We build stone-working machines and sell them to yards that make columns and balusters.
They now shape these one at a time and want a gantry stone cutting machine: a fixed-beam wet saw that profiles two stone columns at once between centres.

1. We will build 40 a year.
2. It takes two granite blanks at a time, each 700 to 2,700 mm long, up to 350 mm in swing and up to 700 kg. They are rough: the weight may lie 20 mm off the turning line.
3. It cuts profiles 100 mm deep from the full swing, over at least 2,400 mm of the longest blank.
4. Each finished radius stays within 0.5 mm of the drawing along the column.
5. The stones turn at up to 20 rpm. The return from one end of the cut to the other takes under two minutes.
6. The spindle also carries blade packs or profiling wheels up to 30 kg.
7. It fits a floor space of 5,500 by 1,600 mm under 2,800 mm of free height, and weighs no more than 5,500 kg.
8. The yards supply 380 V three-phase at 32 A, and water at 3 bar through a G1 thread, up to 4 m³/h. Slurry drains into a channel in the floor.
9. Spray and grit are everywhere. Guideways and bearings must be kept clean.
10. One worker resets the machine for another length without a crane, and changes the blade without taking the guard off the machine.
11. An emergency stop is in reach at both ends. The saw must not drop when power fails.
12. We are a welding and machine shop. Our mill is one metre long and we have no planer. Longer work goes to a hired portable mill, so keep it to a few faces.

---

**What two rough stones ask for**

1. Loads. A 700 kg stone weighs 6,900 N, so each centre carries 3,450 N. Two stones with their weight 20 mm off need 2 × 6,900 × 0.02 = 276 N·m to turn. The cut adds about 33 N·m: 47 N·m of blade torque over a 0.25 m radius, times 0.175 m of stone.

2. One blade between two stones. End to end, the stones alone take 5,400 of the 5,500 mm. Two saws side by side need a second 15 A motor, which breaks the 32 A limit. I lay the stones side by side, 480 mm apart, and sink one blade into the valley between them. Both get the same profile.

3. Blade size. Depth is blade radius less flange radius. A 500 mm blade on 280 mm flanges gives 250 − 140 = 110 mm. A 400 mm blade on the same flanges gives only 60. With 300 mm of lift the blade clears a 382 mm swing where the upper limit switch stops it, 10 mm short of the end.

4. The saw travels; the stones stay. A travelling table needs 2,700 mm of stone plus 2,400 mm of travel, and the headstock and tailstock then pass 5,500 mm. So the bed is fixed and a saddle runs 2,700 mm along the beam.

**A long frame from a short mill**

5. Welded frame. At 40 a year, castings of this length need large patterns and a long mill. Bed, columns, beam and pedestals are welded from bar, plate and hollow section, then stress-relieved. Only then are their pads, rails and bores cut.

6. Beam: S355 hollow section, 400 × 200 × 16 mm. The head is estimated at 7 kN, 0.4 m ahead of the beam's middle. Over 3,480 mm the beam sags about 0.09 mm, and its twist lowers the blade 0.07 mm more.

7. Ways without a planer. Ball rails would need a long milled seat. I use hardened, ground C45 bars, held straight in a jig while 5 mm of epoxy sets behind them. The epoxy takes up 4 mm of bow or twist in the weldment.

8. Saw head in grey iron. Saddle (610 mm), lift guide (925 mm) and slide (935 mm) all fit the one-metre mill. They run on flat ways with keepers and bronze gibs.

**Feeding the saw**

9. Along the beam: 0.75 kW, a 7.5:1 worm and a Tr50 × 10 screw.
   - Force: 5.1 N·m × 7.5 × 0.87 × 2π × 0.35 / 0.010 m = 7.3 kN. The head's weight and its tipping load the ways with 7 + 2 × 5.5 kN; at a friction of 0.15 that takes 2.7 kN.
   - Speed: 1,400 / 7.5 × 10 mm = 1.87 m/min.
   - With the saddle at one end the screw sags about 7 mm, so its far bearing is self-aligning. It whirls near 400 rpm and runs at 187.

10. Up and down: the same power and ratio on a Tr40 × 7 screw give 10.4 kN. Slide and tool weigh about 4.5 kN (estimate). The thread's lead angle is 3.5°, under the 5.7° of a friction of 0.1, so it holds itself, and the motor has a spring brake as well.

**Turning the blade**

11. A 7.5 kW motor drives the spindle 1:1 at 1,440 rpm, which gives 38 m/s at the rim. Four B belts share 7,500 W / 10.6 m/s = 710 N. Two angular-contact bearings sit at the blade. A roller bearing at the pulley lets the shaft grow.

**Turning and holding the stones**

12. One 1.5 kW motor turns both spindles through a 40:1 worm and two chains at 1.5:1. It gives 10.2 × 40 × 0.75 × 1.5 × 0.96 = 440 N·m against the 309 needed, at 23 rpm. All of it on one chain pulls 5.4 kN; the chain breaks at 60.

13. The tailstock slides on the bed rails. A pinch bar in its heel levers it along a row of holes in the deck, at an estimated 100 N by hand. Four M16 bolts clamp it. At 25 kN each and a friction of 0.15 the rail tops alone hold 15 kN, against about 10 kN from two quills. Each quill adds 100 mm by handwheel.

**Water, grit and wires**

14. One 8 mm jet and two 6.4 mm nozzles have 115 mm² of opening; at 8 m/s they pass 3.3 m³/h. Open wells in the deck drop the slurry into the floor channel. Bellows cover the beam's ways, a wiper and metered oil protect the slide, and a skirt on the blade seat throws slurry off the spindle's seal.

15. Fixed cables climb behind the panel to a tray on the beam. A drag chain with a 75 mm bend carries the head's cables and water hose, parted by dividers. Limit switches also go straight to the feed inverters, so a direction stops without the PLC.

**Making it, family by family**

- Frame plates: laser or plasma cut and welded; joint faces on columns and beam carry 3 mm of stock for the hired mill.
- Bars and hollow sections: sawn square where possible; holes that must line up across a weldment are drilled after welding.
- Head castings: sand cast with draft, with raised pads so that the mill cuts little more than seats and ways.
- Shafts and sleeves: turned; the spindles are also ground at their bearings, and the seal sleeves where the seals run. The driver centres are quenched and tempered, and their hexagons milled.
- Covers, guard and panel: laser-cut sheet, folded, welded and powder-coated.
- Bought: motors, worm reducers, lead screws, bearings, belts, chains, bellows, blade, valve and switchgear.

**Order of assembly and service**

1. Level the bed on its ten screws, anchor and grout it. Bolt on columns and beam, align them, then ream and dowel.
2. Hang the saddle; fit its gib, keepers, screw and drive.
3. Bolt on the lift guide, square it, and ream its dowel holes through both parts. Fit lift drive, then slide.
4. Fit the spindle box in the same way, then motor, belts, guard, blade and water.
5. Set the headstock on the rails, fit its chains and tighten both driver centres. Set the tailstock on the rails, then fit bellows, drag chain, panel and stop post, and wire up.
6. For service, the slide is let down on its stop and the lift plate unbolted; the lift drive then screws itself up out of its nut.

**Check against the brief**

1. 40 a year: not shown, as hours are not costed; welding and milling hours per machine have to be worked out.
2. Blanks: length and swing met; the centres close to 555 mm and open past 3,200. The 700 kg is to be tested. The driver centre carries 3,450 N about 55 mm ahead of its seat, or 190 N·m. Its 36 mm face needs some 34 kN of pull in the M16 shank to stay shut; if it opens, the dogs must share the load, or a stone could drop. The 0.2 × 34,000 N × 0.016 m = 109 N·m that only just keeps the face shut is already more than a tommy bar in an 8.5 mm hole gives. So the centre has a 30 mm hexagon for a deep socket, and is oiled and tightened to 180 N·m: 180 / (0.2 × 0.016 m) = 56 kN, 1.6 times the need. Its 13 mm neck then bears 56,000 N / 133 mm² = 420 MPa, or about 540 with the twist; the tempered steel yields at 750. Meanwhile a bar stood on the front rail under a front dog holds both spindles through their chains.
3. Depth met at 110 mm with a new blade, and until 10 of its segments' 12 mm are worn off. Length met: about 2,665 mm of a 2,700 mm blank, as the limit switch stops the blade some 35 mm short of the driven end.
4. Radius within 0.5 mm: to be tested. Beam flex takes 0.16 mm at the blade; columns, ways, blade and its wear add to it, and that sum must be made before release.
5. 20 rpm met at 23. Return met in 87 s.
6. 30 kg tool: met on strength. At the arbor's end, 0.2 m from its bearing, 294 N makes 59 N·m, or 5 MPa in the 50 mm shaft; even tenfold, for cut and keyway, that is 50 of the 300 MPa or so that the steel endures. Balance to be tested.
7. Space met: 4,840 × 1,500 mm with the tailstock far left, and 2,535 mm high with the slide up. Mass met at 4,700 kg, by estimate.
8. Supply met at about 28 A in the cut; the blade's soft start draws more for some seconds, and its set current is to be checked against the yard's 32 A fuse. Water fits G1 and takes 3.3 m³/h by calculation; the flow is to be tested.
9. Sealing against grit: not met at the tailstock, whose rails lie bare in the slurry; its sole still needs wipers. Elsewhere to be tested.
10. Reset by hand: to be tested. Blade change met: the right-hand nozzle hose is bent aside, four screws free the guard's door, then the nut comes off.
11. Stops at both ends: fitted, on the panel, on the left column and on a post at the bed's front left corner. The column's alone would miss the target: it is over 1 m from the front handwheel, farther than an arm reaches. The post's button stands 1 m high, in series with the other two, at the cost of the post, one more box and a lead round the bed's left end. With the longest blank it is 0.68 m along, 0.28 m across and 0.29 m up from that handwheel, or 0.8 m, so a worker who stands between them has both at hand; its reach is to be tested. At the right end the panel's button is 0.24 m in from the hood's end. A 700 mm blank brings the handwheel 2 m farther in, where no stop is in reach. That stays open: a pull-wire switch along the bed's front must join the series. Saw held without power: met, by thread and brake; even without friction the slide puts only 4,500 × 0.007 / (2π × 7.5) = 0.67 N·m on the 8 N·m brake.
12. Milling limits: met, except for long grinding. The castings fit the shop's mill, and the welded frame's joint faces (six on columns and beam) and bores go to the hired one. Grinding the 3.5 m ways and 4.5 m rails suits neither: a firm that grinds such lengths must be found, and its work is to be tested.

Trade-offs I accept: the bed is slender and stays straight only when anchored and grouted. Saddle and lift guide, and slide and spindle box, are reamed as pairs, so a spare must be reamed in place.

design.py (build123d, millimetres) builds the pieces and their assembly, and ends with product, the parts list, where each made piece names the folder of its shop programs. Its other words: bodies: what moves as one, the first standing still; joins: how the copies of a body hold; joints: a tree, each at 0 in the pose drawn; after: joints that move first; holds_by: the pair that keeps a setting, or hand, or load; stops: copies that meet at the end of a range; couples: gears, screws, belts and cables; cables: drawn only; order: each copy with the way it comes from, and how far; show: about six seconds of the product at work; slings: cloth or cord fast to two bodies; carries: the load of its use; yearly: how many are made in a year; spec: the ratings, loads, sizes and flows of such a product; drives: what moves each axis; tools: tool points with their payload; unit: two parts of one bought reducer or screw; tolerances: datums, sizes and fits that matter, by piece. Part 1 of 6:

FILE: design.py
"""Gantry stone cutting machine: a fixed-beam wet saw that profiles two stone columns between centres.

x runs along the beam, y away from the operator, z up. The origin is on the floor, under the blade spindle.
Turned pieces lie along their own z, and their outlines are lists of (diameter, z).
"""
import math
from collections import namedtuple
from functools import cache

from build123d import *


# ---------------------------------------------------------------- fits and standards
PITCH = {4: 0.7, 5: 0.8, 6: 1, 8: 1.25, 10: 1.5, 12: 1.75, 16: 2, 20: 2.5}  # ISO 261 coarse
TAP_DRILL = {4: 3.3, 5: 4.2, 6: 5, 8: 6.8, 10: 8.5, 12: 10.2, 16: 14, 20: 17.5}
CLEAR = {4: 4.5, 5: 5.5, 6: 6.6, 8: 9, 10: 11, 12: 13.5, 16: 17.5, 20: 22}  # ISO 273 medium
KEYS = {6: (6, 3.5), 8: (7, 4), 10: (8, 5), 12: (8, 5), 14: (9, 5.5)}  # DIN 6885 width: height, depth in the shaft
FINE = 1.5  # pitch of lock nuts and water fittings
PLAY = 0.05  # slideways, spigots and slip fits
TIGHT, SEAT_TIGHT = 0.015, 0.02  # m5 bearing journals and N7 seats
GRIND = 0.5  # ground off each working face of a bar
STOCK = 3  # machining stock on castings and weldments
DRAFT = 1.2
CLAMP_HOLE = 6.6  # holds a casting on the mill's table
SUNK = 0.5  # ISO 10642 heads lie this far under the face
GROMMET_HOLE, VENT, CLINCH_HOLE = 20.5, 6.5, 8.7
OIL_GROOVE = (12, 1.5)  # width and depth, across a way
SIDES = (-1, 1)


def grid(xs, ys):
    return [(x, y) for x in xs for y in ys]


def both(value):
    return (-value, value)


def polar(radius, angle):
    return radius * math.cos(math.radians(angle)), radius * math.sin(math.radians(angle))


def ring(diameter, count=4, start=45):
    return [polar(diameter / 2, start + 360 * k / count) for k in range(count)]


# Bearings and seals: bore, outside, width
B_30206, B_2206, B_6205, B_51204 = (30, 62, 17.25), (30, 62, 20), (25, 52, 15), (20, 40, 14)
B_7210, B_NU208, B_30210, B_6009 = (50, 90, 20), (40, 80, 18), (50, 90, 21.75), (45, 75, 16)
SEAL_60, SEAL_50, SEAL_40, SEAL_38 = (60, 80, 8), (50, 68, 8), (40, 62, 8), (38, 62, 7)
CORD, CORD_DEPTH, CORD_ZS = 2, 1.6, (-5.5, -2.8)  # O-rings on the bearing caps' spigots, squeezed 20%
KMK6, KMK10 = (30, 45, 9), (50, 70, 13)
LIP_BITE = 0.2  # a wiper's lip is drawn this far into what it wipes

# ---------------------------------------------------------------- bed
# Each weldment is stress-relieved at 600 C and straightened; only then are its pads, rails and bores cut
# The bed is slender: its ten screws hold it straight to 0.3 mm while its rails are ground
# The bed is levelled on its screws, anchored and grouted over a floor channel, into which its open wells drain
BED_LEFT, BED_RIGHT, BED_HALF, BED_H, BED_WALL, BED_RAKE = -2370, 1845, 400, 120, 40, 40
DECK_T, DECK_RIGHT, DECK_HALF = 10, 1935, BED_HALF - BED_WALL
RIB_T, RIB_H, WELL_HALF = 50, BED_H - DECK_T, 200
RIB_XS = [-1795 + 405 * k for k in range(9)]
END_WALL_XS = (BED_LEFT + RIB_T / 2, BED_RIGHT - RIB_T / 2)
DECK_JOINT = RIB_XS[4]
RAIL_L, RAIL_Y, RAIL_W, RAIL_T = 4455, 290, 80, 20 - GRIND
RAIL_EDGE = RAIL_Y - RAIL_W / 2 + GRIND
RAIL_X = BED_LEFT + RAIL_L / 2
WEB_Y, WEB_W, WEB_H = 300, 50, 45
RAIL_UNDER = BED_H + WEB_H
RAIL_TOP = RAIL_UNDER + RAIL_T
PLINTH_W, PLINTH_L, PLINTH_T = 270, 580, 30
GIRDER_Y, GIRDER_W, GIRDER_WALL = 700, 200, 12
TIE_XS = (-800, 0, 800)
BED_FOOT, LEVEL_AT, ANCHOR_AT = (120, 80, 30), (-30, 48), (30, 48)
FOOT_XS, REAR_FOOT_Y = [RIB_XS[k] + 200 for k in (0, 3, 5, 8)], 900
SPINE_W, BAR_HOLE, BAR_HOLE_XS = 55, 30, range(DECK_JOINT - 2160, 520, 40)  # the deck's row of holes for the bar that levers the tailstock along

# ---------------------------------------------------------------- columns
COLUMN_X, COLUMN_Y, COLUMN_W, COLUMN_WALL = 1740, 520, 240, 20
COLUMN_LOW, COLUMN_HIGH, COLUMN_TOP, COLUMN_PLATE = 380, 280, 1330, 30 - STOCK  # depth at the foot and at the top
COLUMN_H = COLUMN_TOP - BED_H - 2 * COLUMN_PLATE
COLUMN_LEAN = math.atan((COLUMN_LOW - COLUMN_HIGH) / COLUMN_H)
FOOT_LIP = 70
FOOT_BOLTS = grid((-84, -28, 28, 84), (-42, COLUMN_LOW + 42))
FOOT_DOWELS = [(0, -50), (0, COLUMN_LOW + 50)]
CAP_BOLTS = grid(both(102), (35, 105, 175, 245))
CAP_TAB, CAP_DOWELS = (60, 45), [(0, COLUMN_HIGH + 22)]  # behind the beam, where a reamer reaches
DOWEL = 10  # the holes of columns, beam, lift guide, spindle box and headstock are reamed through both parts once these are aligned and bolted
BOX_SCREWS = grid(both(66), (0,))  # isolator, water inlet and stop box
ISOLATOR_AT, INLET_AT, STOP_BOX_AT, FRAME_EARTH_AT = (150, 440), (270, 200), (215, 950), (110, 900)  # on the columns' outer walls
STOP_POST_X, STOP_POST_Z, STOP_POST_L, STOP_POST_BOX = BED_LEFT + 30, 25, 1060, 975  # carries a stop box at the bed's front left corner
STOP_PAD, STOP_PAD_SCREWS = (50, 80, 20), grid((0,), (16, 64))  # welded to the bed; the post is bolted on after the rails are ground

# ---------------------------------------------------------------- beam and X axis
BEAM_L, BEAM_H, BEAM_W, BEAM_WALL, BEAM_Z, BEAM_FACE = 3750, 400, 200, 16, 1625, 580
BEAM_END, BEAM_Y, BEAM_TOP = BEAM_L / 2, BEAM_FACE + BEAM_W / 2, BEAM_Z + BEAM_H / 2
BEAM_FOOT_T, STOOL = 20 - STOCK, (150, BEAM_W, 10)
STOOL_H = BEAM_Z - BEAM_H / 2 - COLUMN_TOP - BEAM_FOOT_T
WAY_L, WAY_W, WAY_T, WAY_EDGE = 3500, 80 - 2 * GRIND, 30 - 2 * GRIND, 175
# A jig holds the ground ways straight, parallel and square to the beam's feet while their epoxy bedding sets; they are then screwed home.
# The bedding takes up 4 mm of the welded beam's bow and twist either way, and forms a shoulder along each way
SEAT_W, SEAT_T, SEAT_LIP, BEDDING = 40, 45, 5, 5
SEAT_V = WAY_EDGE - WAY_W + SEAT_W / 2
WAY_BACK = BEAM_FACE - SEAT_T - BEDDING
WAY_FRONT = WAY_BACK - WAY_T
WAY_SCREWS = [(-1700 + 340 * k, 0) for k in range(11)]  # the seats' holes are spotted through the hardened ways, in that jig
X_RANGE, X_SCREW_Y, X_SCREW_D, X_LEAD, X_RATIO = (-1330, 1370), 525, 50, 10, 7.5
END_T = 15
END_SCREWS = [*grid(both((BEAM_W - BEAM_WALL) / 2), both(130)), *grid((0,), both((BEAM_H - BEAM_WALL) / 2))]
HOUSING_SCREWS, HOUSING_PILOT = ring(84), 70
BELLOWS_FRONT, BELLOWS_H, BELLOWS_WRAP = 440, 450, 135  # it wraps back to the beam above and below the ways
PLEAT, PLEATS, CLOTH, WEBBING, FRAME_T, LIP_W, LIP_HALF, LIP_T = 30, 14, 1, 2, 10, 25, 125, 3
LEFT_SEAMS, RIGHT_SEAMS = (-957, -1603, -1752), (372, 748, 1334)
BELLOWS_SCREWS = grid((BELLOWS_FRONT + 20 - X_SCREW_Y,), both(170))
LIP_SCREW_VS = both(60)
ROD_Y, ROD_Z, ROD_D, DOG_D, DOG_XS = 480, 1952, 25, 45, (-590, 225)
ROD_POST = (40, 125)
TRAY_Y, TRAY_W, TRAY_BACK, TRAY_LIP, TRAY_T, TRAY_L = 606, 172, 140, 25, 2, 1870
TRAY_SCREWS = grid((-800, -270, 270, 800), (18,))
BUFFER, BUFFER_POCKET = (25, 25), (28, 22)  # diameter, height: after 3 mm of rubber the nut bracket meets the steel block
STOP_BLOCK, STOP_V = (70, 35, 35), -68
SWITCH_D, SWITCH_L, SWITCH_V, SWITCH_GAP = 12, 45, 65, 2

# Lead screws, from the reducer's flange face
BEARING_ZS, HOUSING_L, DRIVE_D, DRIVE_KEY, DRIVE_KEY_Z = (-61, -32.25), 70, 25, (8, 56), 106
LOCK_SPACER_Z, LOCK_NUT_Z = BEARING_ZS[1] + B_30206[2], 6  # the nut stands clear of its housing, for hook spanner and key
TAIL_HOUSING_L, FLOAT_Z, FLOAT, ENCODER_SHAFT, TETHER_T = 45, -34, 4, 12, 0.5  # the X screw's far end, from the end plate's outside
NUT_D, NUT_L, NUT_FLANGE, NUT_FLANGE_T, NUT_SCREWS = 70, 70, 102, 15, ring(86)
SEAT_MARGIN, SEAT_CORNER = 10, 12  # of the bracket's seat in the saddle
BRACKET_W, BRACKET_BASE, BRACKET_TOP, BRACKET_SCREWS = 160, 55, 45, grid(both(62), both(18))

# ---------------------------------------------------------------- saddle and lift guide
SADDLE_Y, SADDLE_XS, SADDLE_HALF, SKIN = 430, (-365, 245), 235, 4  # SKIN: cast faces lie this far under the pads
SADDLE_WAY, SADDLE_BACK = SADDLE_Y - WAY_FRONT + PLAY, SADDLE_Y - WAY_BACK - PLAY
SADDLE_SEAT = SADDLE_Y - X_SCREW_Y + BRACKET_BASE
SADDLE_MID = sum(SADDLE_XS) / 2
X_KEEPER, X_GIB = (600, 90, 20 - GRIND), (600, 10, 28)
X_KEEPER_XS, X_KEEPER_V, X_GIB_XS = [-270 + 108 * k for k in range(6)], 215, (-216, 0, 216)
PAD_VS = (100, 226)  # where saddle and lift guide meet
SADDLE_CLAMPS = grid((-280, -215, 110, 170), both(60))
# Oil goes where the overhung head presses: the upper way's top edge and keeper, the lower way's face, and both faces of the slide's flanges
SADDLE_OIL_X, SADDLE_GROOVE_VS, GUIDE_OIL_V, GUIDE_GROOVE_XS = SADDLE_MID + X_KEEPER_XS[1], (-136, -162), 255, (142, 164)
EDGE_OIL_V, KEEPER_OIL_X = WAY_EDGE + 2.5, 166
SADDLE_OIL, GUIDE_OIL = grid((SADDLE_OIL_X,), (SADDLE_GROOVE_VS[0], EDGE_OIL_V)), grid(both(sum(GUIDE_GROOVE_XS) / 2), (GUIDE_OIL_V,))
GUIDE_Y, GUIDE_HALF, GUIDE_VS, GUIDE_GAP, GUIDE_RECESS = 390, 208, (1045 - BEAM_Z, 1970 - BEAM_Z), 180, 12
GUIDE_SCREWS, GUIDE_DOWELS = grid(both(95), (-205, -125, 125, 205)), [(-50, -205), (50, 205)]
GUIDE_CLAMPS = grid(both(85), (-530, -310, 0, 310))
Z_KEEPER, Z_GIB = (50, 920, 20 - GRIND), (6, 900, 22)
Z_KEEPER_X, Z_KEEPER_VS, Z_GIB_VS = 194, [-420 + 140 * k for k in range(7)], (-350, -70, 70, 350)
GUIDE_MID, GUIDE_WAY, STOP_BOSS = sum(GUIDE_VS) / 2, 125, 44
DIMPLE = 2  # seats of the gib screws
TRIP_XS, TRIP_H, TRIP_T, TRIP_SWITCH_X, TRIP_GAP = (-365, -232), 215, 6, -340, 4.5
TRIP_Z = 1755
TRIP_SCREWS = grid((-320, -245), (20,))
OILER_AT, OILER_HALF, OILER_OUTLETS = (-280, 130), 40, range(-30, 31, 12)
CAM_STRIP, CAM_Z, CAM_X, CAM_SCREW_ZS = (20, 315, 6), 1805, -171, (1825, 1945)

# ---------------------------------------------------------------- slide and Z axis
Z_RANGE, Z_SCREW_X, Z_SCREW_D, Z_SCREW_L, Z_LEAD, Z_RATIO = (-200, 100), -20, 40, 610, 7, 7.5
Z_SCREW_Y, Z_NUT_Z = GUIDE_Y - BRACKET_BASE, 1690
SLIDE_TOP, SLIDE_L, SLIDE_HALF, SLIDE_FRONT, SLIDE_WALL, SLIDE_FLANGE = 2100, 935, 155, 152, 20, 25
SLIDE_D, SLIDE_ROOM = GUIDE_Y - SLIDE_FRONT, SLIDE_HALF - SLIDE_WALL - 2
SLIDE_XS = (-GUIDE_GAP + PLAY, GUIDE_GAP - Z_GIB[0] - 1 - PLAY)
SLIDE_FLOOR, TOP_PAD, FRONT_PAD = 22 - SLIDE_L, 78, (100, 146, -330)
SLIDE_CLAMPS = grid((-20, 60), (-820, -480, -160))
WIPER_V, WIPER_H, WIPER_T, WIPER_SCREWS = STOCK - SLIDE_L, 22, 5, grid((-105, -35, 35, 105), (14,))  # under the slide, ahead of its flanges
Z_STOP_HEAD = 24
Z_STOP = (Z_SCREW_X, SLIDE_TOP - BEAM_Z + SLIDE_FLOOR + Z_RANGE[1] + Z_STOP_HEAD / 2)  # between the slide's floor and its rib
SLIDE_RIB, SLIDE_RIB_T = SLIDE_FLOOR + Z_RANGE[1] - Z_RANGE[0] + Z_STOP_HEAD, 30
BADGE, BADGE_AT, BADGE_SCREWS = (170, 190, 3), (40, -165), grid(both(73), both(83))
LIFT_T, LIFT_HALF, LIFT_FLANGE, LIFT_HUB = 19, 156, 37, 80
LIFT_SCREWS = grid(both(144), (18, 60))  # x, and distance ahead of the ways
LIFT_Z = SLIDE_TOP + LIFT_T + LIFT_FLANGE
ENCODER_SCREWS, Z_ENCODER_L, HUB_SCREW_ZS = ring(71, 2, 0), 22, (12, 28)
POST, POST_X, POST_Y, POST_ZS, Z_SWITCH_ZS = 30, -171, 315, (1980, 2262), (1995, 2030)
ARM_TOP, ARM_L = 2232, 440
PUMP_AT, PUMP_PLATE, PUMP_SCREWS = (-170, POST_Y - 32), (150, 100, 6), grid(both(60), both(35))
JUNCTION, JUNCTION_AT, JUNCTION_SCREWS = (66, 90, 135), (-118, 215), grid((0,), both(25))
HEAD_EARTH_AT = (-30, 215)

# ---------------------------------------------------------------- saw head
SPINDLE_Z, MOTOR_Z = 995, 1622
BARREL_D, BARREL_XS, BOX_HALF, BOX_FRONT, BOX_TOP = 130, (-168, 125), 118, -55, 405
BOX_FLANGE_HALF, BOX_FLANGE_VS, BOX_FLANGE_T = 150, (172, 445), 22
BOX_WALL = 18  # the two sides, which carry the bosses
BOX_BOLTS, BOX_DOWELS = grid(both(135), (195, 305, 415)), grid(both(135), (360,))
GUARD_BOSSES, COVER_BOSSES, BOSS_D = [(-15, 250), (85, 250), (85, 140)], [(-15, 250), (80, 250)], 34
PLUG_AT, CORED_BORE, BOX_CLAMPS = (-15, 68), 72, grid((0,), (230, 350))
CAP_T, CAP_SPIGOT, CAP_SCREWS = 12, 10, ring(110)
NOSE_BEARING_X, TAIL_BEARING_X = BARREL_XS[1] - CAP_SPIGOT - 2 * B_7210[2], -160
SHAFT_D, SHAFT_L, SHAFT_X, SHAFT_KEY = 38, 80, -190, (10, 70)  # IEC 132 shaft end
MOTOR_H, MOTOR_D, MOTOR_FOOT, MOTOR_FEET = 132, 276, 18, grid((SHAFT_X + 89, SHAFT_X + 89 + 178), both(108))  # IEC 132M B3
MOTOR_PLATE, MOTOR_BOLTS = (310, 290, SLIDE_FRONT - MOTOR_H), grid(both(138), (-95, 105))  # the bolts' heads pass the fan cowl
JACK_X, JACK_WINDOW = 20, (-113, -60)
BELT_TAKE_UP, CHAIN_TAKE_UP = (-25, 35), (-25, 3)  # how far each drive's plate slides down and up
PULLEY_D, PULLEY_W, GROOVE_TOP, GROOVE_DEPTH, GROOVE_ANGLE = 147, 82, 17, 14.5, 34  # ISO 4183 section B, datum 140
GROOVE_ZS = [12.5 + 19 * k for k in range(4)]
WASHER_T = 6
COVER_X, COVER_W, COVER_T, COVER_BACK = BARREL_XS[0] - CAP_T, 110, 2, 3
COVER_HALF = [(0, -85), (55, -85), (110, -25), (110, 695), (45, 768), (0, 768)]
COVER_RIM, COVER_POSTS, COVER_SLIT = COVER_W - COVER_T - COVER_BACK, grid((0,), (150, 480)), (241, 244)
ARBOR_D, ARBOR_X, ARBOR_END, ARBOR_THREAD, ARBOR_PITCH, ARBOR_KEY = 50, 146, 305, 42, 2, (14, 25)
FLANGE_D, FLANGE_T, SPACER_D, SPACER_L = 280, 15, 150, 40
SPANNER_HOLE = (-24, 8.5, 15)  # place, diameter and depth: a pin spanner holds the blade seat while the nut is turned
BLADE_X, BLADE_D, BLADE_T = 178, 500, 3.6
ARBOR_NUT_X = BLADE_X + BLADE_T + FLANGE_T + 2 * SPACER_L
GUARD_X, GUARD_W, GUARD_T, GUARD_HALF, GUARD_LOW, GUARD_KNEE = 158, 122, 3, 330, 15, 140
GUARD_LINE = [(-GUARD_HALF, GUARD_LOW), (-GUARD_HALF, GUARD_KNEE), (-130, 365), (130, 365), (GUARD_HALF, GUARD_KNEE), (GUARD_HALF, GUARD_LOW)]
GUARD_RIM, GUARD_MID = GUARD_W - 2 * GUARD_T, GUARD_X + GUARD_W / 2
LUG, LUG_T = 22, 6
GUARD_LUGS = [*grid(both(GUARD_HALF - GUARD_T - LUG / 2), (105,)), *grid(both(90), (GUARD_LINE[2][1] - GUARD_T - LUG / 2,))]
FLAP, FLAP_X, FLAP_V, FLAP_SCREWS = (146, 385, 4), 186, 32, grid(both(25), (0,))
MANIFOLD, MANIFOLD_V, MANIFOLD_PLATE = (120, 40, 35), 42, (120, 118, 5)
MANIFOLD_SCREWS, MANIFOLD_SLOT, MANIFOLD_BORE, PORT_DEPTH = grid(both(32), (40,)), (36, 78), 14.5, 14.5
JET_X, JET_THREAD, JET_BORE = 180, (12, 8), 8  # sprays the blade's rim ahead of the front cut
WATER_Y = -GUARD_HALF - MANIFOLD_PLATE[2] - MANIFOLD[2] / 2
PIPE_D, PIPE_WALL, PIPE_THREAD, PIPE_BEND, PIPE_TOP, PIPE_END = 20, 3, 12, 50, 1410, 160
VALVE_Z, VALVE_L = 1285, 64
STAY_Y, STAY_W = 100, 34
FEED_HOSE, FEED_BORE, G1 = 25, 19, (33.25, 2.309)  # 3/4 inch hose; ISO 228 inlet thread and its pitch
RISER_Z = SPINDLE_Z + MANIFOLD_V + MANIFOLD[1] / 2 - PIPE_THREAD
FEED_Z = VALVE_Z + VALVE_L / 2 - PIPE_THREAD
HOSE_THREAD, HOSE_LINK, HOSE_BALL, HOSE_BEND, NOZZLE_L, NOZZLE_BORE = 20, 20, 24, 40, 42, 6.4
# Corners (x, y, height over the spindle): each hose runs back along the guard, over the front blank, round the spindle within the
# flanges' circle, and down between the blanks
HOSE_CORNERS = {-1: [(95, -160, 28), (60, -75, -45), (95, -40, -125), (135, -22, -180)],
                1: [(343, -160, 28), (358, -75, -45), (308, -40, -120), (283, -28, -180), (258, -20, -190)]}

# ---------------------------------------------------------------- drag chain
CHAIN_Y, CHAIN_W, CHAIN_H, CHAIN_PITCH, CHAIN_R, CHAIN_LOOP_X, CHAIN_FIXED_X = 682, 104, 45, 38, 75, -1165, -400
CHAIN_END_X, CHAIN_SCREW_YS = POST_X - POST, both(CHAIN_W / 2 + 7)
CHAIN_DIVIDER_YS = (650.5, 691)  # they part the signal lead, the power leads and the hose

# ---------------------------------------------------------------- headstock and tailstock
WORK_Y, WORK_Z = 240, 715
SOLE_T, SOLE_HALF, PEDESTAL_END, PEDESTAL_SIDE = 20 - GRIND, 330, 20, 12
PEDESTAL_HALF, PEDESTAL_Z = WORK_Y + BARREL_D / 2, RAIL_TOP + SOLE_T
PEDESTAL_H, PEDESTAL_DROP = WORK_Z - PEDESTAL_Z, 15
TAIL_X, TAIL_L, TAIL_TOE, TAIL_RANGE = -2010, 270, 75, (-250, 2550)
TAIL_HEEL, HEEL_HALF, SOCKET_X, SOCKET_D = 85, 250, -105, 40  # the heel lies between the rails, and its socket takes a pinch bar
TAIL_BOLTS, CLAMP_BAR = grid((-35, TAIL_L + 35), both(205)), (60, 540, 30)  # in the open, on heel and toe
TONGUE, TONGUE_X, TONGUE_Y = (TAIL_HEEL + TAIL_L + TAIL_TOE, 20, 18), (TAIL_L + TAIL_TOE - TAIL_HEEL) / 2, 232
TAIL_GIB, TAIL_GIB_XS = (TONGUE[0], 6, 16), both(200)  # one on each rail's edge: they take out the play and set the centres over
TAIL_STOP_HEAD = 18
TAIL_STOP_XS = [TAIL_X + bolt[0] + travel + side * (CLAMP_BAR[0] + TAIL_STOP_HEAD) / 2
                for bolt, travel, side in zip(TAIL_BOLTS[1:3], TAIL_RANGE, SIDES)]
TAIL_BARREL_X, TAIL_BARREL_L = -2020, 310
QUILL_D, QUILL_L, QUILL_X, QUILL_TRAVEL, QUILL_SLOT = 80, 270, -1705, 100, 5
GUIDE_SCREW_X, KNOB_X, GREASE_X = -1863, -1838, -1765  # the quill's slot stays inside the barrel over the whole travel
QUILL_WIPER = (QUILL_D, 90, 7)  # bore, outside, depth of its seat
QUILL_THREAD, QUILL_PITCH, COLLAR_T, RETAINER_T, RETAINER_SCREWS = 30, 3.5, 9, 10, ring(60)
TAIL_CAP_L, TAIL_CAP_T, LOCK_RING = 60, 15, (56, 20)
WHEEL_X, WHEEL_D, WHEEL_BORE, WHEEL_HUB, WHEEL_KEY = -2201, 200, 18, 35, (6, 22)  # DIN 950
QUILL_BACK = QUILL_X - QUILL_L
CENTRE_BEARING_ZS, LIVE_CENTRE_L = (-27, -92), 55
QUILL_BORE = 30  # a tube through it backs the ball bearing's inner ring while the centre is pressed in
HEAD_X, HEAD_L, HEAD_SOLE, HEAD_BARREL_X, HEAD_BARREL_L = 1715, 210, 370, 1700, 256
HEAD_BOLTS, HEAD_DOWELS = grid((105, 335), both(272)), grid((290,), both(268))
HEAD_BEARING_ZS = (CAP_SPIGOT, HEAD_BARREL_L - CAP_SPIGOT - B_30210[2])
DRIVER_D, DRIVER_T, DRIVER_ZS, NOSE_D, NOSE_KEY = 170, 20, (-80, -20), 40, (12, 45)
POINTS, POINT_D, POINT_L, POINT_SHANK = ring(96, 3, 70), 28, 45, 20
CENTRE_D, CENTRE_LEAD, CENTRE_PILOT = 36, 20, (18, 14)  # the centre stands ahead of the dogs, and carries the blank in its centre hole
POINT_HOLE = (11, 8.5)  # height and diameter, for a tommy bar
CENTRE_HEX = (30, (16, 41))  # across flats, and its two ends: a deep socket passes over the centre's point
SLEEVE_L, WORK_END, WORK_KEY = 30, 378, (14, 80)
HOOD_X, HOOD_L, HOOD_YS, HOOD_ZS, HOOD_T, HOOD_BACK = HEAD_BARREL_X + HEAD_BARREL_L + CAP_T, 366, (-350, 490), (376, 848), 2, 3
HOOD_SCREW_ZS, HOOD_FLANGE, HOOD_GLAND = (430, 790), 34, (440, 600)
# Air comes in through the floor and at the motor's fan, and leaves high in the end wall: 700 W warm it by 20 K
AIR_SLOT, AIR_PITCH = (170, 8), (190, 14)
# Work drive under the hood
DRIVE_Z, DRIVE_X, DRIVE_T, WORK_RATIO = 519, 2085, 15, 40
DRIVE_POST_D, DRIVE_POST_SHANK = 38, 20
DRIVE_POSTS = [(-125, -85), (125, -85), (0, 160)]
ROLLER_PITCH, ROLLER_D, LINK_H, LINK_T, TOOTH_W, TEETH = 25.4, 15.88, 21, 7, 16.2, (14, 21)  # ISO 606 16B-1: 60 kN against 5.4 kN of pull
SPROCKET_L, SPROCKET_BORE, SPROCKET_XS, TOOTH_Z, JACKSHAFT_D = 40, 45, (1994, 2036), 13, 35

# Worm reducers: centre distance, half length, back, half width, flange to middle, flange, its thickness, bolt circle,
# neck, bore, key, motor face, motor's side, motor's shaft
Worm = namedtuple("Worm", "centres half back width reach flange flange_t bolts neck bore key face hand shaft")
Z_WORM = Worm(50, 60, 60, 43, 120, 125, 15, 100, 80, DRIVE_D, 8, 85, 1, 19)
X_WORM = Worm(63, 72, 72, 50, 112, 180, 12, 150, 100, DRIVE_D, 8, 100, -1, 19)
WORK_WORM = Worm(90, 103, 103, 65, 111, 210, 12, 175, 125, JACKSHAFT_D, 10, 130, -1, 24)
HUB_LIP = 4
B5_D, B5_SPIGOT, B5_T, B5_BOLTS = 200, 130, 12, ring(165)  # IEC flange FF165

# ---------------------------------------------------------------- control panel
PANEL_X, PANEL_Y, PANEL_Z, PANEL_W, PANEL_D, PANEL_H, PANEL_T = 2057, 380, 1178, 244, 260, 670, 2
PANEL_ARM, PANEL_ARM_X, PANEL_BOLTS = (480, 40, 25), 1635, (-90, 40)
FASCIA, FASCIA_V = (184, 575, 1), 337
DOOR_RIM, GASKET_T, GASKET_ROOM = 7, 6, 4  # hinges and latches squeeze the door's foam by a third
CASE_FRONT, DOOR_OVER, DOOR_FLANGE = PANEL_T + GASKET_ROOM, 2 * PANEL_T, 28  # the door's flanges lap over the case
HINGE_VS, HINGE_AT, HINGE_L, HINGE_PIN = (170, 500), (-6, DOOR_FLANGE + 7), 30, (6, 20)  # from the case's left front edge
LATCH_SLOT, LATCH_SCREWS = (16, 21), grid((42, 100), (0,))  # back from the door's face, on the right side
PANEL_SOLE = (20, 245, 8)  # front, back and thickness of the plate that stiffens the floor
FAN_HOLE, FAN_Y, FAN_VS = 92, 120, (65, 590)  # filter fan and outlet filter in the right side
DISPLAY, DISPLAY_AT = (150, 90), (0, 530)
READOUT, READOUTS = (72, 42), [(-48, 452), (48, 452), (0, 386)]
KNOBS, STOP_AT = [(-60, 388), (60, 388), (0, 319)], (38, 269)
BUTTON_XS, BUTTON_VS, BUTTON_D = (-57, -19, 19, 57), (187, 94), 22  # IEC 60947-5-1, 22 mm
RED_BUTTONS = [(BUTTON_XS[0], BUTTON_VS[0])]
GREEN_BUTTONS = [(-STOP_AT[0], STOP_AT[1]), (BUTTON_XS[1], BUTTON_VS[0])]
BLACK_BUTTONS = [*grid(BUTTON_XS[2:], BUTTON_VS[:1]), *grid(BUTTON_XS, BUTTON_VS[1:])]
CONTROLS = [*KNOBS, STOP_AT, *RED_BUTTONS, *GREEN_BUTTONS, *BLACK_BUTTONS]
# Switchgear on EN 60715 rails, with 50 mm of air over and under the inverters: width, height, depth, and its places (x, row)
DIN_VS, DIN_L, DIN_H, DIN_SCREWS = (600, 435, 265, 145), 224, 7.5, grid(both(90), (0,))
GEAR = {"PLC": ((130, 90, 80), [(-46, 0)]), "Power supply": ((45, 90, 100), [(43, 0)]), "Safety relay": ((23, 100, 110), [(78, 0)]),
        "Control fuse": ((20, 75, 60), [(101, 0)]),
        "Feed inverter": ((68, 128, 130), [(-74, 1), (0, 1)]), "Work inverter": ((68, 128, 145), [(74, 1)]),
        "Blade starter": ((55, 110, 100), [(-84, 2)]), "Main contactor": ((55, 85, 95), [(28, 2)]), "Breaker": ((54, 85, 70), [(84, 2)]),
        "Inverter breaker": ((54, 85, 70), [(-28, 2)]), "Terminal strip": ((195, 70, 55), [(-12, 3)]), "Pump starter": ((23, 75, 70), [(99, 3)])}
EARTH_AT, DOOR_EARTH_AT = (-100, 90), (-75, 140)
ENTRY, ENTRY_V, ENTRY_SCREWS = (226, 60, 12), 50, grid(both(104), (0,))
# Each cable that leaves the panel: diameter, and x in the entry frame
LEADS = {"signal": (10, -85), "pump": (7, -71), "blade": (14, -56), "lift": (12, -38), "x motor": (11, -21), "stop": (7, -7), "left limit": (5, 4),
         "right limit": (5, 14), "x encoder": (6, 24), "water valve": (7, 36), "work motor": (11, 50), "earth": (5, 63), "supply": (18, 79)}


# ================================================================ frames and features
def front(x=0, y=0, z=0):
    """A frame that faces the operator: its x is the machine's x, its y is up."""
    return Plane((x, y, z), (1, 0, 0), (0, -1, 0)).location


def back(x=0, y=0, z=0):
    return Plane((x, y, z), (-1, 0, 0), (0, 1, 0)).location


def right(x=0, y=0, z=0):
    """A frame that faces the headstock's end: its x is the machine's y, its y is up."""
    return Plane((x, y, z), (0, 1, 0), (1, 0, 0)).location


def left(x=0, y=0, z=0):
    return Plane((x, y, z), (0, -1, 0), (-1, 0, 0)).location


def up(z):
    return Pos(0, 0, z)


THROUGH = 300
FLIP = Rot(180, 0, 0)
CUT = Mode.SUBTRACT
STANDING = (Align.CENTER, Align.CENTER, Align.MIN)
HANGING = (Align.CENTER, Align.CENTER, Align.MAX)


def on(frame, points, z=0):
    """Places at these points of a frame, looking along its z."""
    return [frame * Pos(x, y, z) for x, y in points]


def under(frame, points, z=0):
    return [place * FLIP for place in on(frame, points, z)]


def block(xs, ys, zs, radius=0, mode=Mode.ADD, frame=Location()):
    """A rectangle between two x and two y, with round corners, extruded between two z."""
    with BuildSketch(Plane(frame * Pos(sum(xs) / 2, sum(ys) / 2, min(zs)))) as outline:
        Rectangle(abs(xs[1] - xs[0]), abs(ys[1] - ys[0]))
        if radius:
            fillet(outline.vertices(), radius)
    extrude(outline.sketch, abs(zs[1] - zs[0]), mode=mode)


def prism(corners, zs, radius=0, mode=Mode.ADD, frame=Location()):
    plane = Plane(frame * up(zs[0]))
    with BuildSketch(plane) as outline:
        Polygon(*corners, align=None)
        if radius:
            fillet(outline.vertices(), radius)
    extrude(outline.sketch, zs[1] - zs[0], dir=plane.z_dir, mode=mode)


def boss(places, diameter, height, mode=Mode.ADD):
    with Locations(*places):
        Cylinder(diameter / 2, height, align=STANDING, mode=mode)


def drafted(corners, zs, radius, edge=0, draft=DRAFT, mode=Mode.ADD):
    """An outline that narrows by the draft from the first z to the second, where its corners have the radius and its edge is rounded."""
    height, way = abs(zs[1] - zs[0]), 1 if zs[1] > zs[0] else -1
    with BuildPart(mode=Mode.PRIVATE) as body:
        with BuildSketch(Plane((0, 0, zs[0]), (1, 0, 0), (0, 0, way))) as outline:
            Polygon(*[(x, way * y) for x, y in corners[::way]], align=None)
            fillet(outline.vertices(), radius + height * math.tan(math.radians(draft)))
        extrude(amount=height, taper=draft)
        if edge:
            fillet(body.faces().sort_by(Axis.Z)[::way][-1].edges(), edge)
    add(body.part, mode=mode)


def blend_pads(casting, z):
    """Rounds the roots of the pads that stand on the wall at this z."""
    walls = [face for face in casting.faces().filter_by(Axis.Z) if abs(face.center().Z - z) < 0.01]
    fillet([edge for wall in walls for wire in wall.inner_wires() for edge in wire.edges()], 2)


def oblong(xs, ys):
    (x0, x1), (y0, y1) = sorted(xs), sorted(ys)
    return [(x0, y0), (x1, y0), (x1, y1), (x0, y1)]


def cast_boss(points, diameter, zs):
    """Round bosses that have this diameter at the second z, and draft toward the first."""
    height = abs(zs[1] - zs[0])
    with Locations(*(on if zs[1] > zs[0] else under)(up(zs[0]), points)):
        Cone(diameter / 2 + height * math.tan(math.radians(DRAFT)), diameter / 2, height, align=STANDING)


def chamfered(outline, size=0.5):
    """A turned outline with a lead-in chamfer on each square outside corner."""
    points = [Vector(d / 2, z) for d, z in outline]
    sense = sum(a.cross(b).Z for a, b in zip(points, points[1:] + points[:1]))
    out = []
    for a, b, c in zip(points[-1:] + points, points, points[1:] + points[:1]):
        u, v = b - a, c - b
        square = b.X > 0 and abs(u.dot(v)) < 1e-6 and u.cross(v).Z * sense > 0 and min(u.length, v.length) > 1.9 * size
        out += [b - u.normalized() * size, b + v.normalized() * size] if square else [b]
    return [(2 * p.X, p.Y) for p in out]


def spun(outline, frame=Location(), mode=Mode.ADD):
    with BuildSketch(Plane(frame * Plane.XZ.location)) as section:
        Polygon(*[(d / 2, z) for d, z in outline], align=None)
    revolve(section.sketch, Axis.Z.located(frame), mode=mode)


def turned(outline):
    spun(chamfered(outline))


def stepped(start, *lands):
    """Points of a stepped shaft or bore from z = start: each land is (diameter, the z where it ends)."""
    starts = [start, *(z for _, z in lands)]
    return [point for (d, z1), z0 in zip(lands, starts) for point in ((d, z0), (d, z1))]


def shaft(start, *lands):
    return [(0, start), *stepped(start, *lands), (0, lands[-1][1])]


def bush(outside, inside):
    return [*outside, *reversed(inside)]


def sleeve(bore, outside, length, start=0):
    return bush(stepped(start, (outside, start + length)), stepped(start, (bore, start + length)))


def drill(places, diameter, depth):
    with Locations(*places):
        Cylinder(diameter / 2, depth, align=HANGING, mode=CUT)


def pierce(points, diameter):
    """Holes right through, along z."""
    with Locations(*points):
        Hole(diameter / 2, THROUGH)


def drill_blind(places, diameter, depth):
    drill(places, diameter, depth)
    with Locations(*[place * up(-depth) for place in places]):
        Cone(0, diameter / 2, diameter / 2 / math.tan(math.radians(59)), align=HANGING, mode=CUT)


def tap(places, size, depth):
    """Blind threads, drilled three pitches deeper."""
    drill_blind(places, TAP_DRILL[size], depth + 3 * PITCH[size])
    drill(places, size, depth)


def countersink(places, size):
    with Locations(*places):
        CounterSinkHole(CLEAR[size] / 2, 1.12 * size + SUNK, THROUGH, counter_sink_angle=90)


def take_up(bolts, travel):
    """The middles of the upright slots in a plate that slides this far on these bolts, and their length between centres."""
    return [(x, v - sum(travel) / 2) for x, v in bolts], travel[1] - travel[0]


def upright_slots(middles, length, width):
    with Locations(*middles):
        SlotCenterToCenter(length, width, rotation=90, mode=CUT)


def oil_groove(start, end, floor):
    with BuildSketch(Plane.XY.offset(floor)) as groove:
        SlotCenterPoint((Vector(start) + end) / 2, end, OIL_GROOVE[0])
    extrude(groove.sketch, OIL_GROOVE[1], mode=CUT)


def key_frame(diameter, key, z):
    """The floor of a shaft's keyway, on its +x side."""
    return right(diameter / 2 - KEYS[key[0]][1], 0, z)


def shaft_key(diameter, key, z, mode=CUT):
    with BuildSketch(Plane(key_frame(diameter, key, z))) as slot:
        SlotOverall(key[1], key[0], rotation=90)
    extrude(slot.sketch, KEYS[key[0]][0], mode=mode)


def keyway_top(bore, width):
    return bore / 2 + KEYS[width][0] - KEYS[width][1] + 0.3


def hub_keyway(bore, width, zs, frame=Location()):
    block((0, keyway_top(bore, width)), both(width / 2), zs, mode=CUT, frame=frame)


def folded(line, thickness, zs, frame=Location()):
    """Sheet bent to a radius of its thickness. The line is its outside, and runs clockwise."""
    points = [Vector(*corner) for corner in line]
    inward = [Vector(way.Y, -way.X) for way in ((b - a).normalized() for a, b in zip(points, points[1:]))]
    inner = [p + (a + b) * (thickness / (1 + a.dot(b))) for p, a, b in zip(points, inward[:1] + inward, inward + inward[-1:])]
    plane = Plane(frame * up(zs[0]))
    with BuildSketch(plane) as section:
        Polygon(*inner, *reversed(points), align=None)
        for corners, radius in ((points, 2 * thickness), (inner, thickness)):
            fillet([v for v in section.vertices() if any((Vector(v) - c).length < 1e-4 for c in corners[1:-1])], radius)
    extrude(section.sketch, zs[1] - zs[0], dir=plane.z_dir)


def hollow_section(width, height, wall, zs):
    block(both(width / 2), both(height / 2), zs, 2 * wall)
    block(both(width / 2 - wall), both(height / 2 - wall), zs, wall, CUT)


# ================================================================ bed
def make_bed_wall():
    length = BED_RIGHT - BED_LEFT
    with BuildPart() as wall:
        prism([(0, 0), (length, 0), (length + BED_H * math.tan(math.radians(BED_RAKE)), BED_H), (0, BED_H)], both(BED_WALL / 2))
    return wall.part


def make_well_wall():
    with BuildPart() as wall:
        Box(BED_RIGHT - BED_LEFT - 2 * RIB_T, BED_WALL, RIB_H, align=STANDING)
    return wall.part


def make_bed_rib():
    with BuildPart() as rib:
        Box(RIB_T, 2 * WELL_HALF, RIB_H, align=STANDING)
    return rib.part


def make_bed_end():
    with BuildPart() as end:
        Box(RIB_T, 2 * DECK_HALF, RIB_H, align=STANDING)
    return end.part


def deck(start, end):
    """A length of the deck, with a slurry well between each two ribs and a spine across the wells; x counts from the joint."""
    with BuildPart() as plate:
        block((start - DECK_JOINT, end - DECK_JOINT), both(DECK_HALF), (0, DECK_T))
        for a, b in zip(RIB_XS, [*RIB_XS[1:], END_WALL_XS[1]]):
            if start <= a < end:
                for side in SIDES:
                    block((a + RIB_T / 2 - DECK_JOINT, b - RIB_T / 2 - DECK_JOINT), (side * SPINE_W / 2, side * WELL_HALF), (0, DECK_T), 12, CUT)
        pierce([(x - DECK_JOINT, 0) for x in BAR_HOLE_XS if start <= x <= end], BAR_HOLE)
    return plate.part


def make_left_deck():
    return deck(BED_LEFT, DECK_JOINT)


def make_right_deck():
    return deck(DECK_JOINT, DECK_RIGHT)


def make_rail_web():
    with BuildPart() as web:
        block((0, RAIL_L), both(WEB_W / 2), (0, WEB_H))
        tap([back(x - BED_LEFT, WEB_W / 2, WEB_H / 2) for x in TAIL_STOP_XS], 12, 24)
    return web.part


def bed_rail(side):
    with BuildPart() as rail:
        block(both(RAIL_L / 2), (side * (RAIL_EDGE - RAIL_Y), side * RAIL_W / 2), (0, RAIL_T))
        pierce(in_rail(HEAD_BOLTS, side), 16)
        pierce(in_rail(HEAD_DOWELS, side), DOWEL)
    return rail.part


def in_rail(points, side):
    """Those points of the headstock's sole that lie over one rail."""
    return [(HEAD_X + x - RAIL_X, y - side * RAIL_Y) for x, y in points if side * y > 0]


def make_front_bed_rail():
    return bed_rail(-1)


def make_rear_bed_rail():
    return bed_rail(1)


def make_bed_foot():
    with BuildPart() as foot:
        block(both(BED_FOOT[0] / 2), (0, BED_FOOT[1]), (0, BED_FOOT[2]))
        pierce([LEVEL_AT], 20)
        pierce([ANCHOR_AT], CLEAR[20])
    return foot.part


def make_plinth():
    with BuildPart() as plinth:
        block(both(PLINTH_W / 2), (BED_HALF - COLUMN_Y, BED_HALF - COLUMN_Y + PLINTH_L), (-PLINTH_T, 0))
        pierce(FOOT_BOLTS, 20)
        pierce(FOOT_DOWELS, DOWEL)
    return plinth.part


def make_plinth_wall():
    with BuildPart() as wall:
        Box(BED_WALL, PLINTH_L, BED_H - PLINTH_T, align=STANDING)
    return wall.part


def make_rear_girder():
    with BuildPart() as girder:
        hollow_section(GIRDER_W, BED_H, GIRDER_WALL, both(COLUMN_X - PLINTH_W / 2))
        drill([right(GIRDER_W / 2)], VENT, GIRDER_WALL)
    return girder.part


def make_bed_tie():
    with BuildPart() as tie:
        block(both(RIB_T / 2), (0, GIRDER_Y - GIRDER_W / 2 - BED_HALF), both(35))
    return tie.part


def make_post_pad():
    with BuildPart() as pad:
        block(both(STOP_PAD[0] / 2), (0, STOP_PAD[1]), (0, STOP_PAD[2]))
        pierce(STOP_PAD_SCREWS, 12)
    return pad.part


def make_stop_post():
    with BuildPart() as post:
        block(both(POST / 2), (0, STOP_POST_L), (0, POST))
        pierce(STOP_PAD_SCREWS, CLEAR[12])
        tap(on(Pos(0, STOP_POST_BOX, POST) * Rot(0, 0, 90), BOX_SCREWS), 6, 14)
    return post.part


# ================================================================ columns
def make_column_foot():
    with BuildPart() as foot:
        block(both(COLUMN_W / 2), (-FOOT_LIP, COLUMN_LOW + FOOT_LIP), (0, COLUMN_PLATE), 10)
        pierce(FOOT_BOLTS, CLEAR[20])
        pierce(FOOT_DOWELS, DOWEL)
    return foot.part


def make_column_front():
    with BuildPart() as wall:
        block(both(COLUMN_W / 2), (0, COLUMN_H), (-COLUMN_WALL, 0))
    return wall.part


def column_side(*boxes, earth=None):
    with BuildPart() as wall:
        prism([(COLUMN_WALL, 0), (COLUMN_LOW, 0), (COLUMN_HIGH, COLUMN_H), (COLUMN_WALL, COLUMN_H)], both(COLUMN_WALL / 2))
        for at in boxes:
            pierce(on(Pos(*at), BOX_SCREWS), 6)
        if earth:
            pierce([earth], 6)
    return wall.part


def make_column_inner_side():
    return column_side()


def make_column_left_side():
    return column_side(STOP_BOX_AT)


def make_column_right_side():
    return column_side(ISOLATOR_AT, INLET_AT, earth=FRAME_EARTH_AT)


def make_column_back():
    length = (COLUMN_H - COLUMN_WALL * math.sin(COLUMN_LEAN)) / math.cos(COLUMN_LEAN)
    with BuildPart() as wall:
        block(both(COLUMN_W / 2 - COLUMN_WALL), (-length, 0), (0, COLUMN_WALL))
        pierce([(0, 100 - length)], 60)  # vent and drain
    return wall.part


def cap_plate(zs):
    """The outline that the column's cap and the beam's foot share, with the dowel's tab."""
    with BuildSketch(Plane.XY.offset(zs[0])) as outline:
        Polygon(*oblong(both(COLUMN_W / 2), (0, COLUMN_HIGH)), align=None)
        Polygon(*oblong(both(CAP_TAB[0] / 2), (0, COLUMN_HIGH + CAP_TAB[1])), align=None)
        fillet(outline.vertices().filter_by(lambda corner: abs(corner.X) < CAP_TAB[0] and corner.Y > 0), 10)
    extrude(outline.sketch, zs[1] - zs[0])


def make_column_cap():
    with BuildPart() as cap:
        cap_plate((-COLUMN_PLATE, 0))
        pierce(CAP_BOLTS, 16)
        pierce(CAP_DOWELS, DOWEL)
    return cap.part


def make_panel_arm():
    with BuildPart() as arm:
        block((0, PANEL_ARM[0]), both(PANEL_ARM[1] / 2), (-PANEL_ARM[2], 0))
        pierce([(PANEL_X + x - PANEL_ARM_X, 0) for x in PANEL_BOLTS], 10)
    return arm.part


# ================================================================ beam
X_STOP_XS = [travel + side * (NUT_L / 2 + BUFFER[1]) for travel, side in zip(X_RANGE, SIDES)]
X_SWITCH_Y = X_SCREW_Y + BRACKET_TOP + SWITCH_GAP
X_SWITCH_XS = [travel + side * (NUT_L / 2 - 10) for travel, side in zip(X_RANGE, SIDES)]


def make_beam():
    with BuildPart() as beam:
        hollow_section(BEAM_W, BEAM_H, BEAM_WALL, both(BEAM_END))
        tap([*on(up(BEAM_END), END_SCREWS), *under(up(-BEAM_END), END_SCREWS)], 8, 20)
        drill([back(TRAY_Y + y - BEAM_Y, BEAM_H / 2, side * BEAM_END / 2 + x) for side in SIDES for x, y in TRAY_SCREWS], 6, BEAM_WALL)
        drill([back(CHAIN_Y + y - BEAM_Y, BEAM_H / 2, CHAIN_FIXED_X) for y in CHAIN_SCREW_YS], 6, BEAM_WALL)
        drill([left(-BEAM_W / 2, SWITCH_V, x) for x in X_SWITCH_XS], SWITCH_D, BEAM_WALL)
    return beam.part


def make_beam_stool():
    with BuildPart() as stool:
        hollow_section(*STOOL, (0, STOOL_H))
        drill([back(0, STOOL[1] / 2, STOOL_H / 2)], VENT, STOOL[2])
    return stool.part


def make_beam_foot():
    with BuildPart() as foot:
        cap_plate((0, BEAM_FOOT_T))
        pierce(CAP_BOLTS, CLEAR[16])
        pierce(CAP_DOWELS, DOWEL)
    return foot.part


def make_way_seat():
    with BuildPart() as seat:
        block(both(WAY_L / 2), (-SEAT_W / 2 - SEAT_LIP, SEAT_W / 2), (0, SEAT_T))
        tap(on(up(SEAT_T), WAY_SCREWS), 12, 26)
    return seat.part


def make_way_bedding():
    with BuildPart() as bedding:
        Box(WAY_L, SEAT_W, BEDDING, align=STANDING)
        block(both(WAY_L / 2), (-SEAT_W / 2 - SEAT_LIP, -SEAT_W / 2), (0, BEDDING + SEAT_LIP))
        pierce(WAY_SCREWS, CLEAR[12])
    return bedding.part


def make_beam_way():
    with BuildPart() as way:
        block(both(WAY_L / 2), (-SEAT_W / 2, WAY_W - SEAT_W / 2), (0, WAY_T))
        countersink(on(up(WAY_T), WAY_SCREWS), 12)
    return way.part


def make_stop_block():
    length, depth, height = STOP_BLOCK
    with BuildPart() as stop:
        block(both(depth / 2), both(height / 2), (BUFFER_POCKET[1] - length, BUFFER_POCKET[1]))
        boss([up(0)], *BUFFER_POCKET, CUT)
        tap([up(0)], 8, 16)
    return stop.part


def end_plate(driven):
    """Its origin is on the lead screw; the horn at the top carries the trip rod."""
    nose, tail, rod = BELLOWS_FRONT - 5 - X_SCREW_Y, BEAM_FACE + BEAM_W + 5 - X_SCREW_Y, ROD_Y - X_SCREW_Y
    half, horn = BELLOWS_H / 2, BELLOWS_H / 2 + ROD_POST[1]
    with BuildPart() as plate:
        prism([(nose, -half), (tail, -half), (tail, BEAM_H / 2 + 4), (75, BEAM_H / 2 + 4), (55, half), (rod + ROD_POST[0] / 2, half),
               (rod + ROD_POST[0] / 2, horn), (rod - ROD_POST[0] / 2, horn), (rod - ROD_POST[0] / 2, half), (nose, half)], both(END_T / 2), 8)
        pierce([(0, 0)], HOUSING_PILOT)
        pierce([*HOUSING_SCREWS, *[(BEAM_Y - X_SCREW_Y + y, z) for y, z in END_SCREWS]], CLEAR[8])
        pierce(BELLOWS_SCREWS, CLEAR[6])
        pierce([(rod, ROD_Z - BEAM_Z)], CLEAR[10])
        if driven:
            pierce(ring(X_WORM.bolts), 10)
        else:
            pierce([(BEAM_Y - X_SCREW_Y, 0)], GROMMET_HOLE)  # way out of the limit switches' leads
    return plate.part


def make_drive_end_plate():
    return end_plate(True)


def make_tail_end_plate():
    return end_plate(False)


SCREW_SEAT = B_30206[1] - SEAT_TIGHT
SCREW_SEATS = [(SCREW_SEAT, BEARING_ZS[0] + B_30206[2]), (55, BEARING_ZS[1])]
SCREW_HOUSING = bush(stepped(-HOUSING_L, (100, -END_T), (HOUSING_PILOT - PLAY, -3)), stepped(-HOUSING_L, *SCREW_SEATS, (SCREW_SEAT, -3)))


def make_screw_housing():
    with BuildPart() as housing:
        turned(SCREW_HOUSING)
        tap(on(up(-END_T), HOUSING_SCREWS), 8, 18)
    return housing.part

TAIL_HOUSING = bush(stepped(-TAIL_HOUSING_L, (100, -END_T), (HOUSING_PILOT - PLAY, -3)),
                    stepped(-TAIL_HOUSING_L, (B_2206[1] - SEAT_TIGHT, FLOAT_Z + B_2206[2]), (55, FLOAT_Z + B_2206[2] + FLOAT), (24, -3)))


def make_tail_housing():
    """Its self-aligning bearing follows the screw's sag; the screw's greased g6 journal slides in it as the screw warms."""
    with BuildPart() as housing:
        turned(TAIL_HOUSING)
        tap(on(up(-END_T), HOUSING_SCREWS), 8, 18)
    return housing.part


BEARING_SPACER = sleeve(B_30206[0] + PLAY, 38, LOCK_NUT_Z - LOCK_SPACER_Z)


def make_bearing_spacer():
    with BuildPart() as spacer:
        turned(BEARING_SPACER)
    return spacer.part


def make_trip_rod():
    with BuildPart() as rod:
        Cylinder(ROD_D / 2, BEAM_L)
        tap([up(BEAM_END), up(-BEAM_END) * FLIP], 10, 20)
    return rod.part


TRIP_DOG = sleeve(ROD_D + 0.3, DOG_D, 24, -12)


def make_trip_dog():
    with BuildPart() as dog:
        turned(TRIP_DOG)
        drill([back(0, 23, 0)], 8, 15)
    return dog.part


TRAY_LINE = [(TRAY_W, TRAY_BACK), (TRAY_W, 0), (0, 0), (0, TRAY_LIP)]


def make_chain_tray():
    with BuildPart() as tray:
        folded(TRAY_LINE, TRAY_T, both(TRAY_L / 2))
        drill([back(y, TRAY_T, x) for x, y in TRAY_SCREWS], CLEAR[6], TRAY_T)
        drill([back(CHAIN_Y - TRAY_Y + y, TRAY_T, CHAIN_FIXED_X + BEAM_END / 2) for y in CHAIN_SCREW_YS], CLEAR[6], TRAY_T)
    return tray.part


# ================================================================ saddle
@cache
def saddle_casting():
    """Parted at the front wall; z points at the operator, from the lift guide's seat."""
    xs, far, top = (SADDLE_XS[0] - STOCK - 1, SADDLE_XS[1] + STOCK + 1), (SADDLE_XS[0] - 40, SADDLE_XS[1] + 40), SADDLE_BACK - STOCK
    with BuildPart() as casting:
        drafted(oblong(xs, both(SADDLE_HALF)), (-SKIN, top), 8)
        drafted(oblong(far, both(WAY_EDGE - STOCK)), (top - 1, SADDLE_WAY - STOCK), 12, 4, 2, CUT)
        drafted(oblong(far, both(WAY_EDGE - WAY_W)), (top - 1, SADDLE_SEAT - 2), 12, 8, 2, CUT)
        for side in SIDES:
            for a, b in zip(X_KEEPER_XS, X_KEEPER_XS[1:]):  # pockets between the ribs that take the keeper's screws
                drafted(oblong((SADDLE_MID + a + 19, SADDLE_MID + b - 19), (side * 124, side * 205)), (top - 1, -36), 12, 6, 2, CUT)
            drafted(oblong(both(GUIDE_HALF - 4), [side * v for v in PAD_VS]), (-SKIN, STOCK), 12, draft=10)
        blend_pads(casting, -SKIN)
    return casting.part


def make_saddle():
    gib_side = -WAY_EDGE - PLAY - X_GIB[1] - 1
    bracket_holes = [(x, y) for y, x in BRACKET_SCREWS]
    with BuildPart() as saddle:
        add(saddle_casting())
        block(SADDLE_XS, both(SADDLE_HALF + 1), (SADDLE_BACK, 0), mode=Mode.INTERSECT)
        block(SADDLE_XS, (gib_side, WAY_EDGE + PLAY), (SADDLE_BACK, SADDLE_WAY), mode=CUT)
        block(both(NUT_L / 2 + SEAT_MARGIN), both(BRACKET_W / 2 + SEAT_MARGIN), (SADDLE_WAY, SADDLE_SEAT), SEAT_CORNER, CUT)
        pierce(SADDLE_CLAMPS, CLAMP_HOLE)
        oil_groove(*grid((SADDLE_OIL_X,), SADDLE_GROOVE_VS), SADDLE_WAY)
        pierce(SADDLE_OIL, TAP_DRILL[8])  # the upper one breaks out across the way's top edge, and ends at the keeper's groove
        drill(on(up(-SKIN), SADDLE_OIL), 8, 12)
        pierce(bracket_holes, CLEAR[12])
        drill(on(up(0), bracket_holes), 20, 15)
        tap(on(up(0), GUIDE_SCREWS), 12, 23)
        drill_blind(on(up(0), GUIDE_DOWELS), DOWEL - 0.2, 24)
        drill(on(up(0), GUIDE_DOWELS), DOWEL, 20)
        tap(on(up(-SKIN), grid((SADDLE_XS[0] + LIP_W / 2, SADDLE_XS[1] - LIP_W / 2), LIP_SCREW_VS)), 6, 14)
        tap(on(Pos(0, TRIP_Z - BEAM_Z, -SKIN), TRIP_SCREWS), 8, 18)
        tap(under(Pos(SADDLE_MID, 0, SADDLE_BACK), grid(X_KEEPER_XS, both(X_KEEPER_V))), 12, 26)
        gib_holes = [front(SADDLE_MID + x, -SADDLE_HALF, (SADDLE_BACK + SADDLE_WAY) / 2) for x in X_GIB_XS]
        drill(gib_holes, 10, SADDLE_HALF + gib_side)
        drill(gib_holes, 25, 4)
    return saddle.part


KEEPER_GROOVE = grid((SADDLE_MID - SADDLE_OIL_X,), (EDGE_OIL_V - X_KEEPER_V, 154 - X_KEEPER_V))


def make_saddle_keeper():
    length, width, thickness = X_KEEPER
    with BuildPart() as keeper:
        block(both(length / 2), (18 - width, 18), (0, thickness))
        pierce(grid(X_KEEPER_XS, (0,)), CLEAR[12])
        oil_groove(*KEEPER_GROOVE, 0)
    return keeper.part


def make_saddle_gib():
    with BuildPart() as gib:
        Box(*X_GIB)
        drill([front(x, -X_GIB[1] / 2, 0) for x in X_GIB_XS], 10.2, DIMPLE)
    return gib.part


def make_nut_bracket():
    with BuildPart() as bracket:
        block(both(BRACKET_W / 2), (-BRACKET_BASE, BRACKET_TOP), both(NUT_L / 2))
        pierce([(0, 0)], NUT_D)
        chamfer(bracket.edges().filter_by(GeomType.CIRCLE).sort_by(Axis.Z)[-1], 1)
        tap(on(up(NUT_L / 2), NUT_SCREWS), 8, 18)
        tap(on(front(0, -BRACKET_BASE), BRACKET_SCREWS), 12, 24)
    return bracket.part


def make_trip_plate():
    with BuildPart() as plate:
        block(TRIP_XS, (0, TRIP_H), (0, TRIP_T), 6)
        pierce(TRIP_SCREWS, CLEAR[8])
        pierce([(TRIP_SWITCH_X, ROD_Z - TRIP_Z)], 17)
        pierce([*grid((TRIP_SWITCH_X,), [ROD_Z - TRIP_Z + v for _, v in TRIP_SWITCH_SCREWS]), *[(OILER_AT[0] + x, OILER_AT[1] + v) for x, v in OILER_SCREWS]], 5)
    return plate.part


TRIP_SWITCH_SCREWS, OILER_SCREWS = grid((0,), (-18, -38)), grid((0,), both(22))


@cache
def lift_guide_casting():
    """Parted at the rear wall; z points at the operator, from the ways."""
    rear, far, top = GUIDE_Y - SADDLE_Y, (GUIDE_VS[0] - 40, GUIDE_VS[1] + 40), SLIDE_FLANGE + STOCK
    nut_v = Z_NUT_Z - BEAM_Z
    with BuildPart() as casting:
        drafted(oblong(both(GUIDE_HALF + 1), (GUIDE_VS[0], GUIDE_VS[1] + STOCK)), (rear + SKIN, top), 8)
        drafted(oblong(both(GUIDE_GAP - STOCK), far), (top + 1, STOCK), 12, 4, 2, CUT)
        drafted(oblong(both(GUIDE_WAY), far), (top + 1, -GUIDE_RECESS), 12, 6, 2, CUT)
        drafted(oblong((Z_SCREW_X - BRACKET_W / 2, Z_SCREW_X + BRACKET_W / 2), (nut_v - NUT_L / 2, nut_v + NUT_L / 2)), (-GUIDE_RECESS, STOCK), 10, draft=5)
        cast_boss([Z_STOP], STOP_BOSS, (-GUIDE_RECESS, STOCK))
        for side in SIDES:
            drafted(oblong(both(GUIDE_HALF - 4), [side * v for v in PAD_VS]), (rear + SKIN, rear - STOCK), 12, draft=10)
        blend_pads(casting, rear + SKIN)
    return casting.part
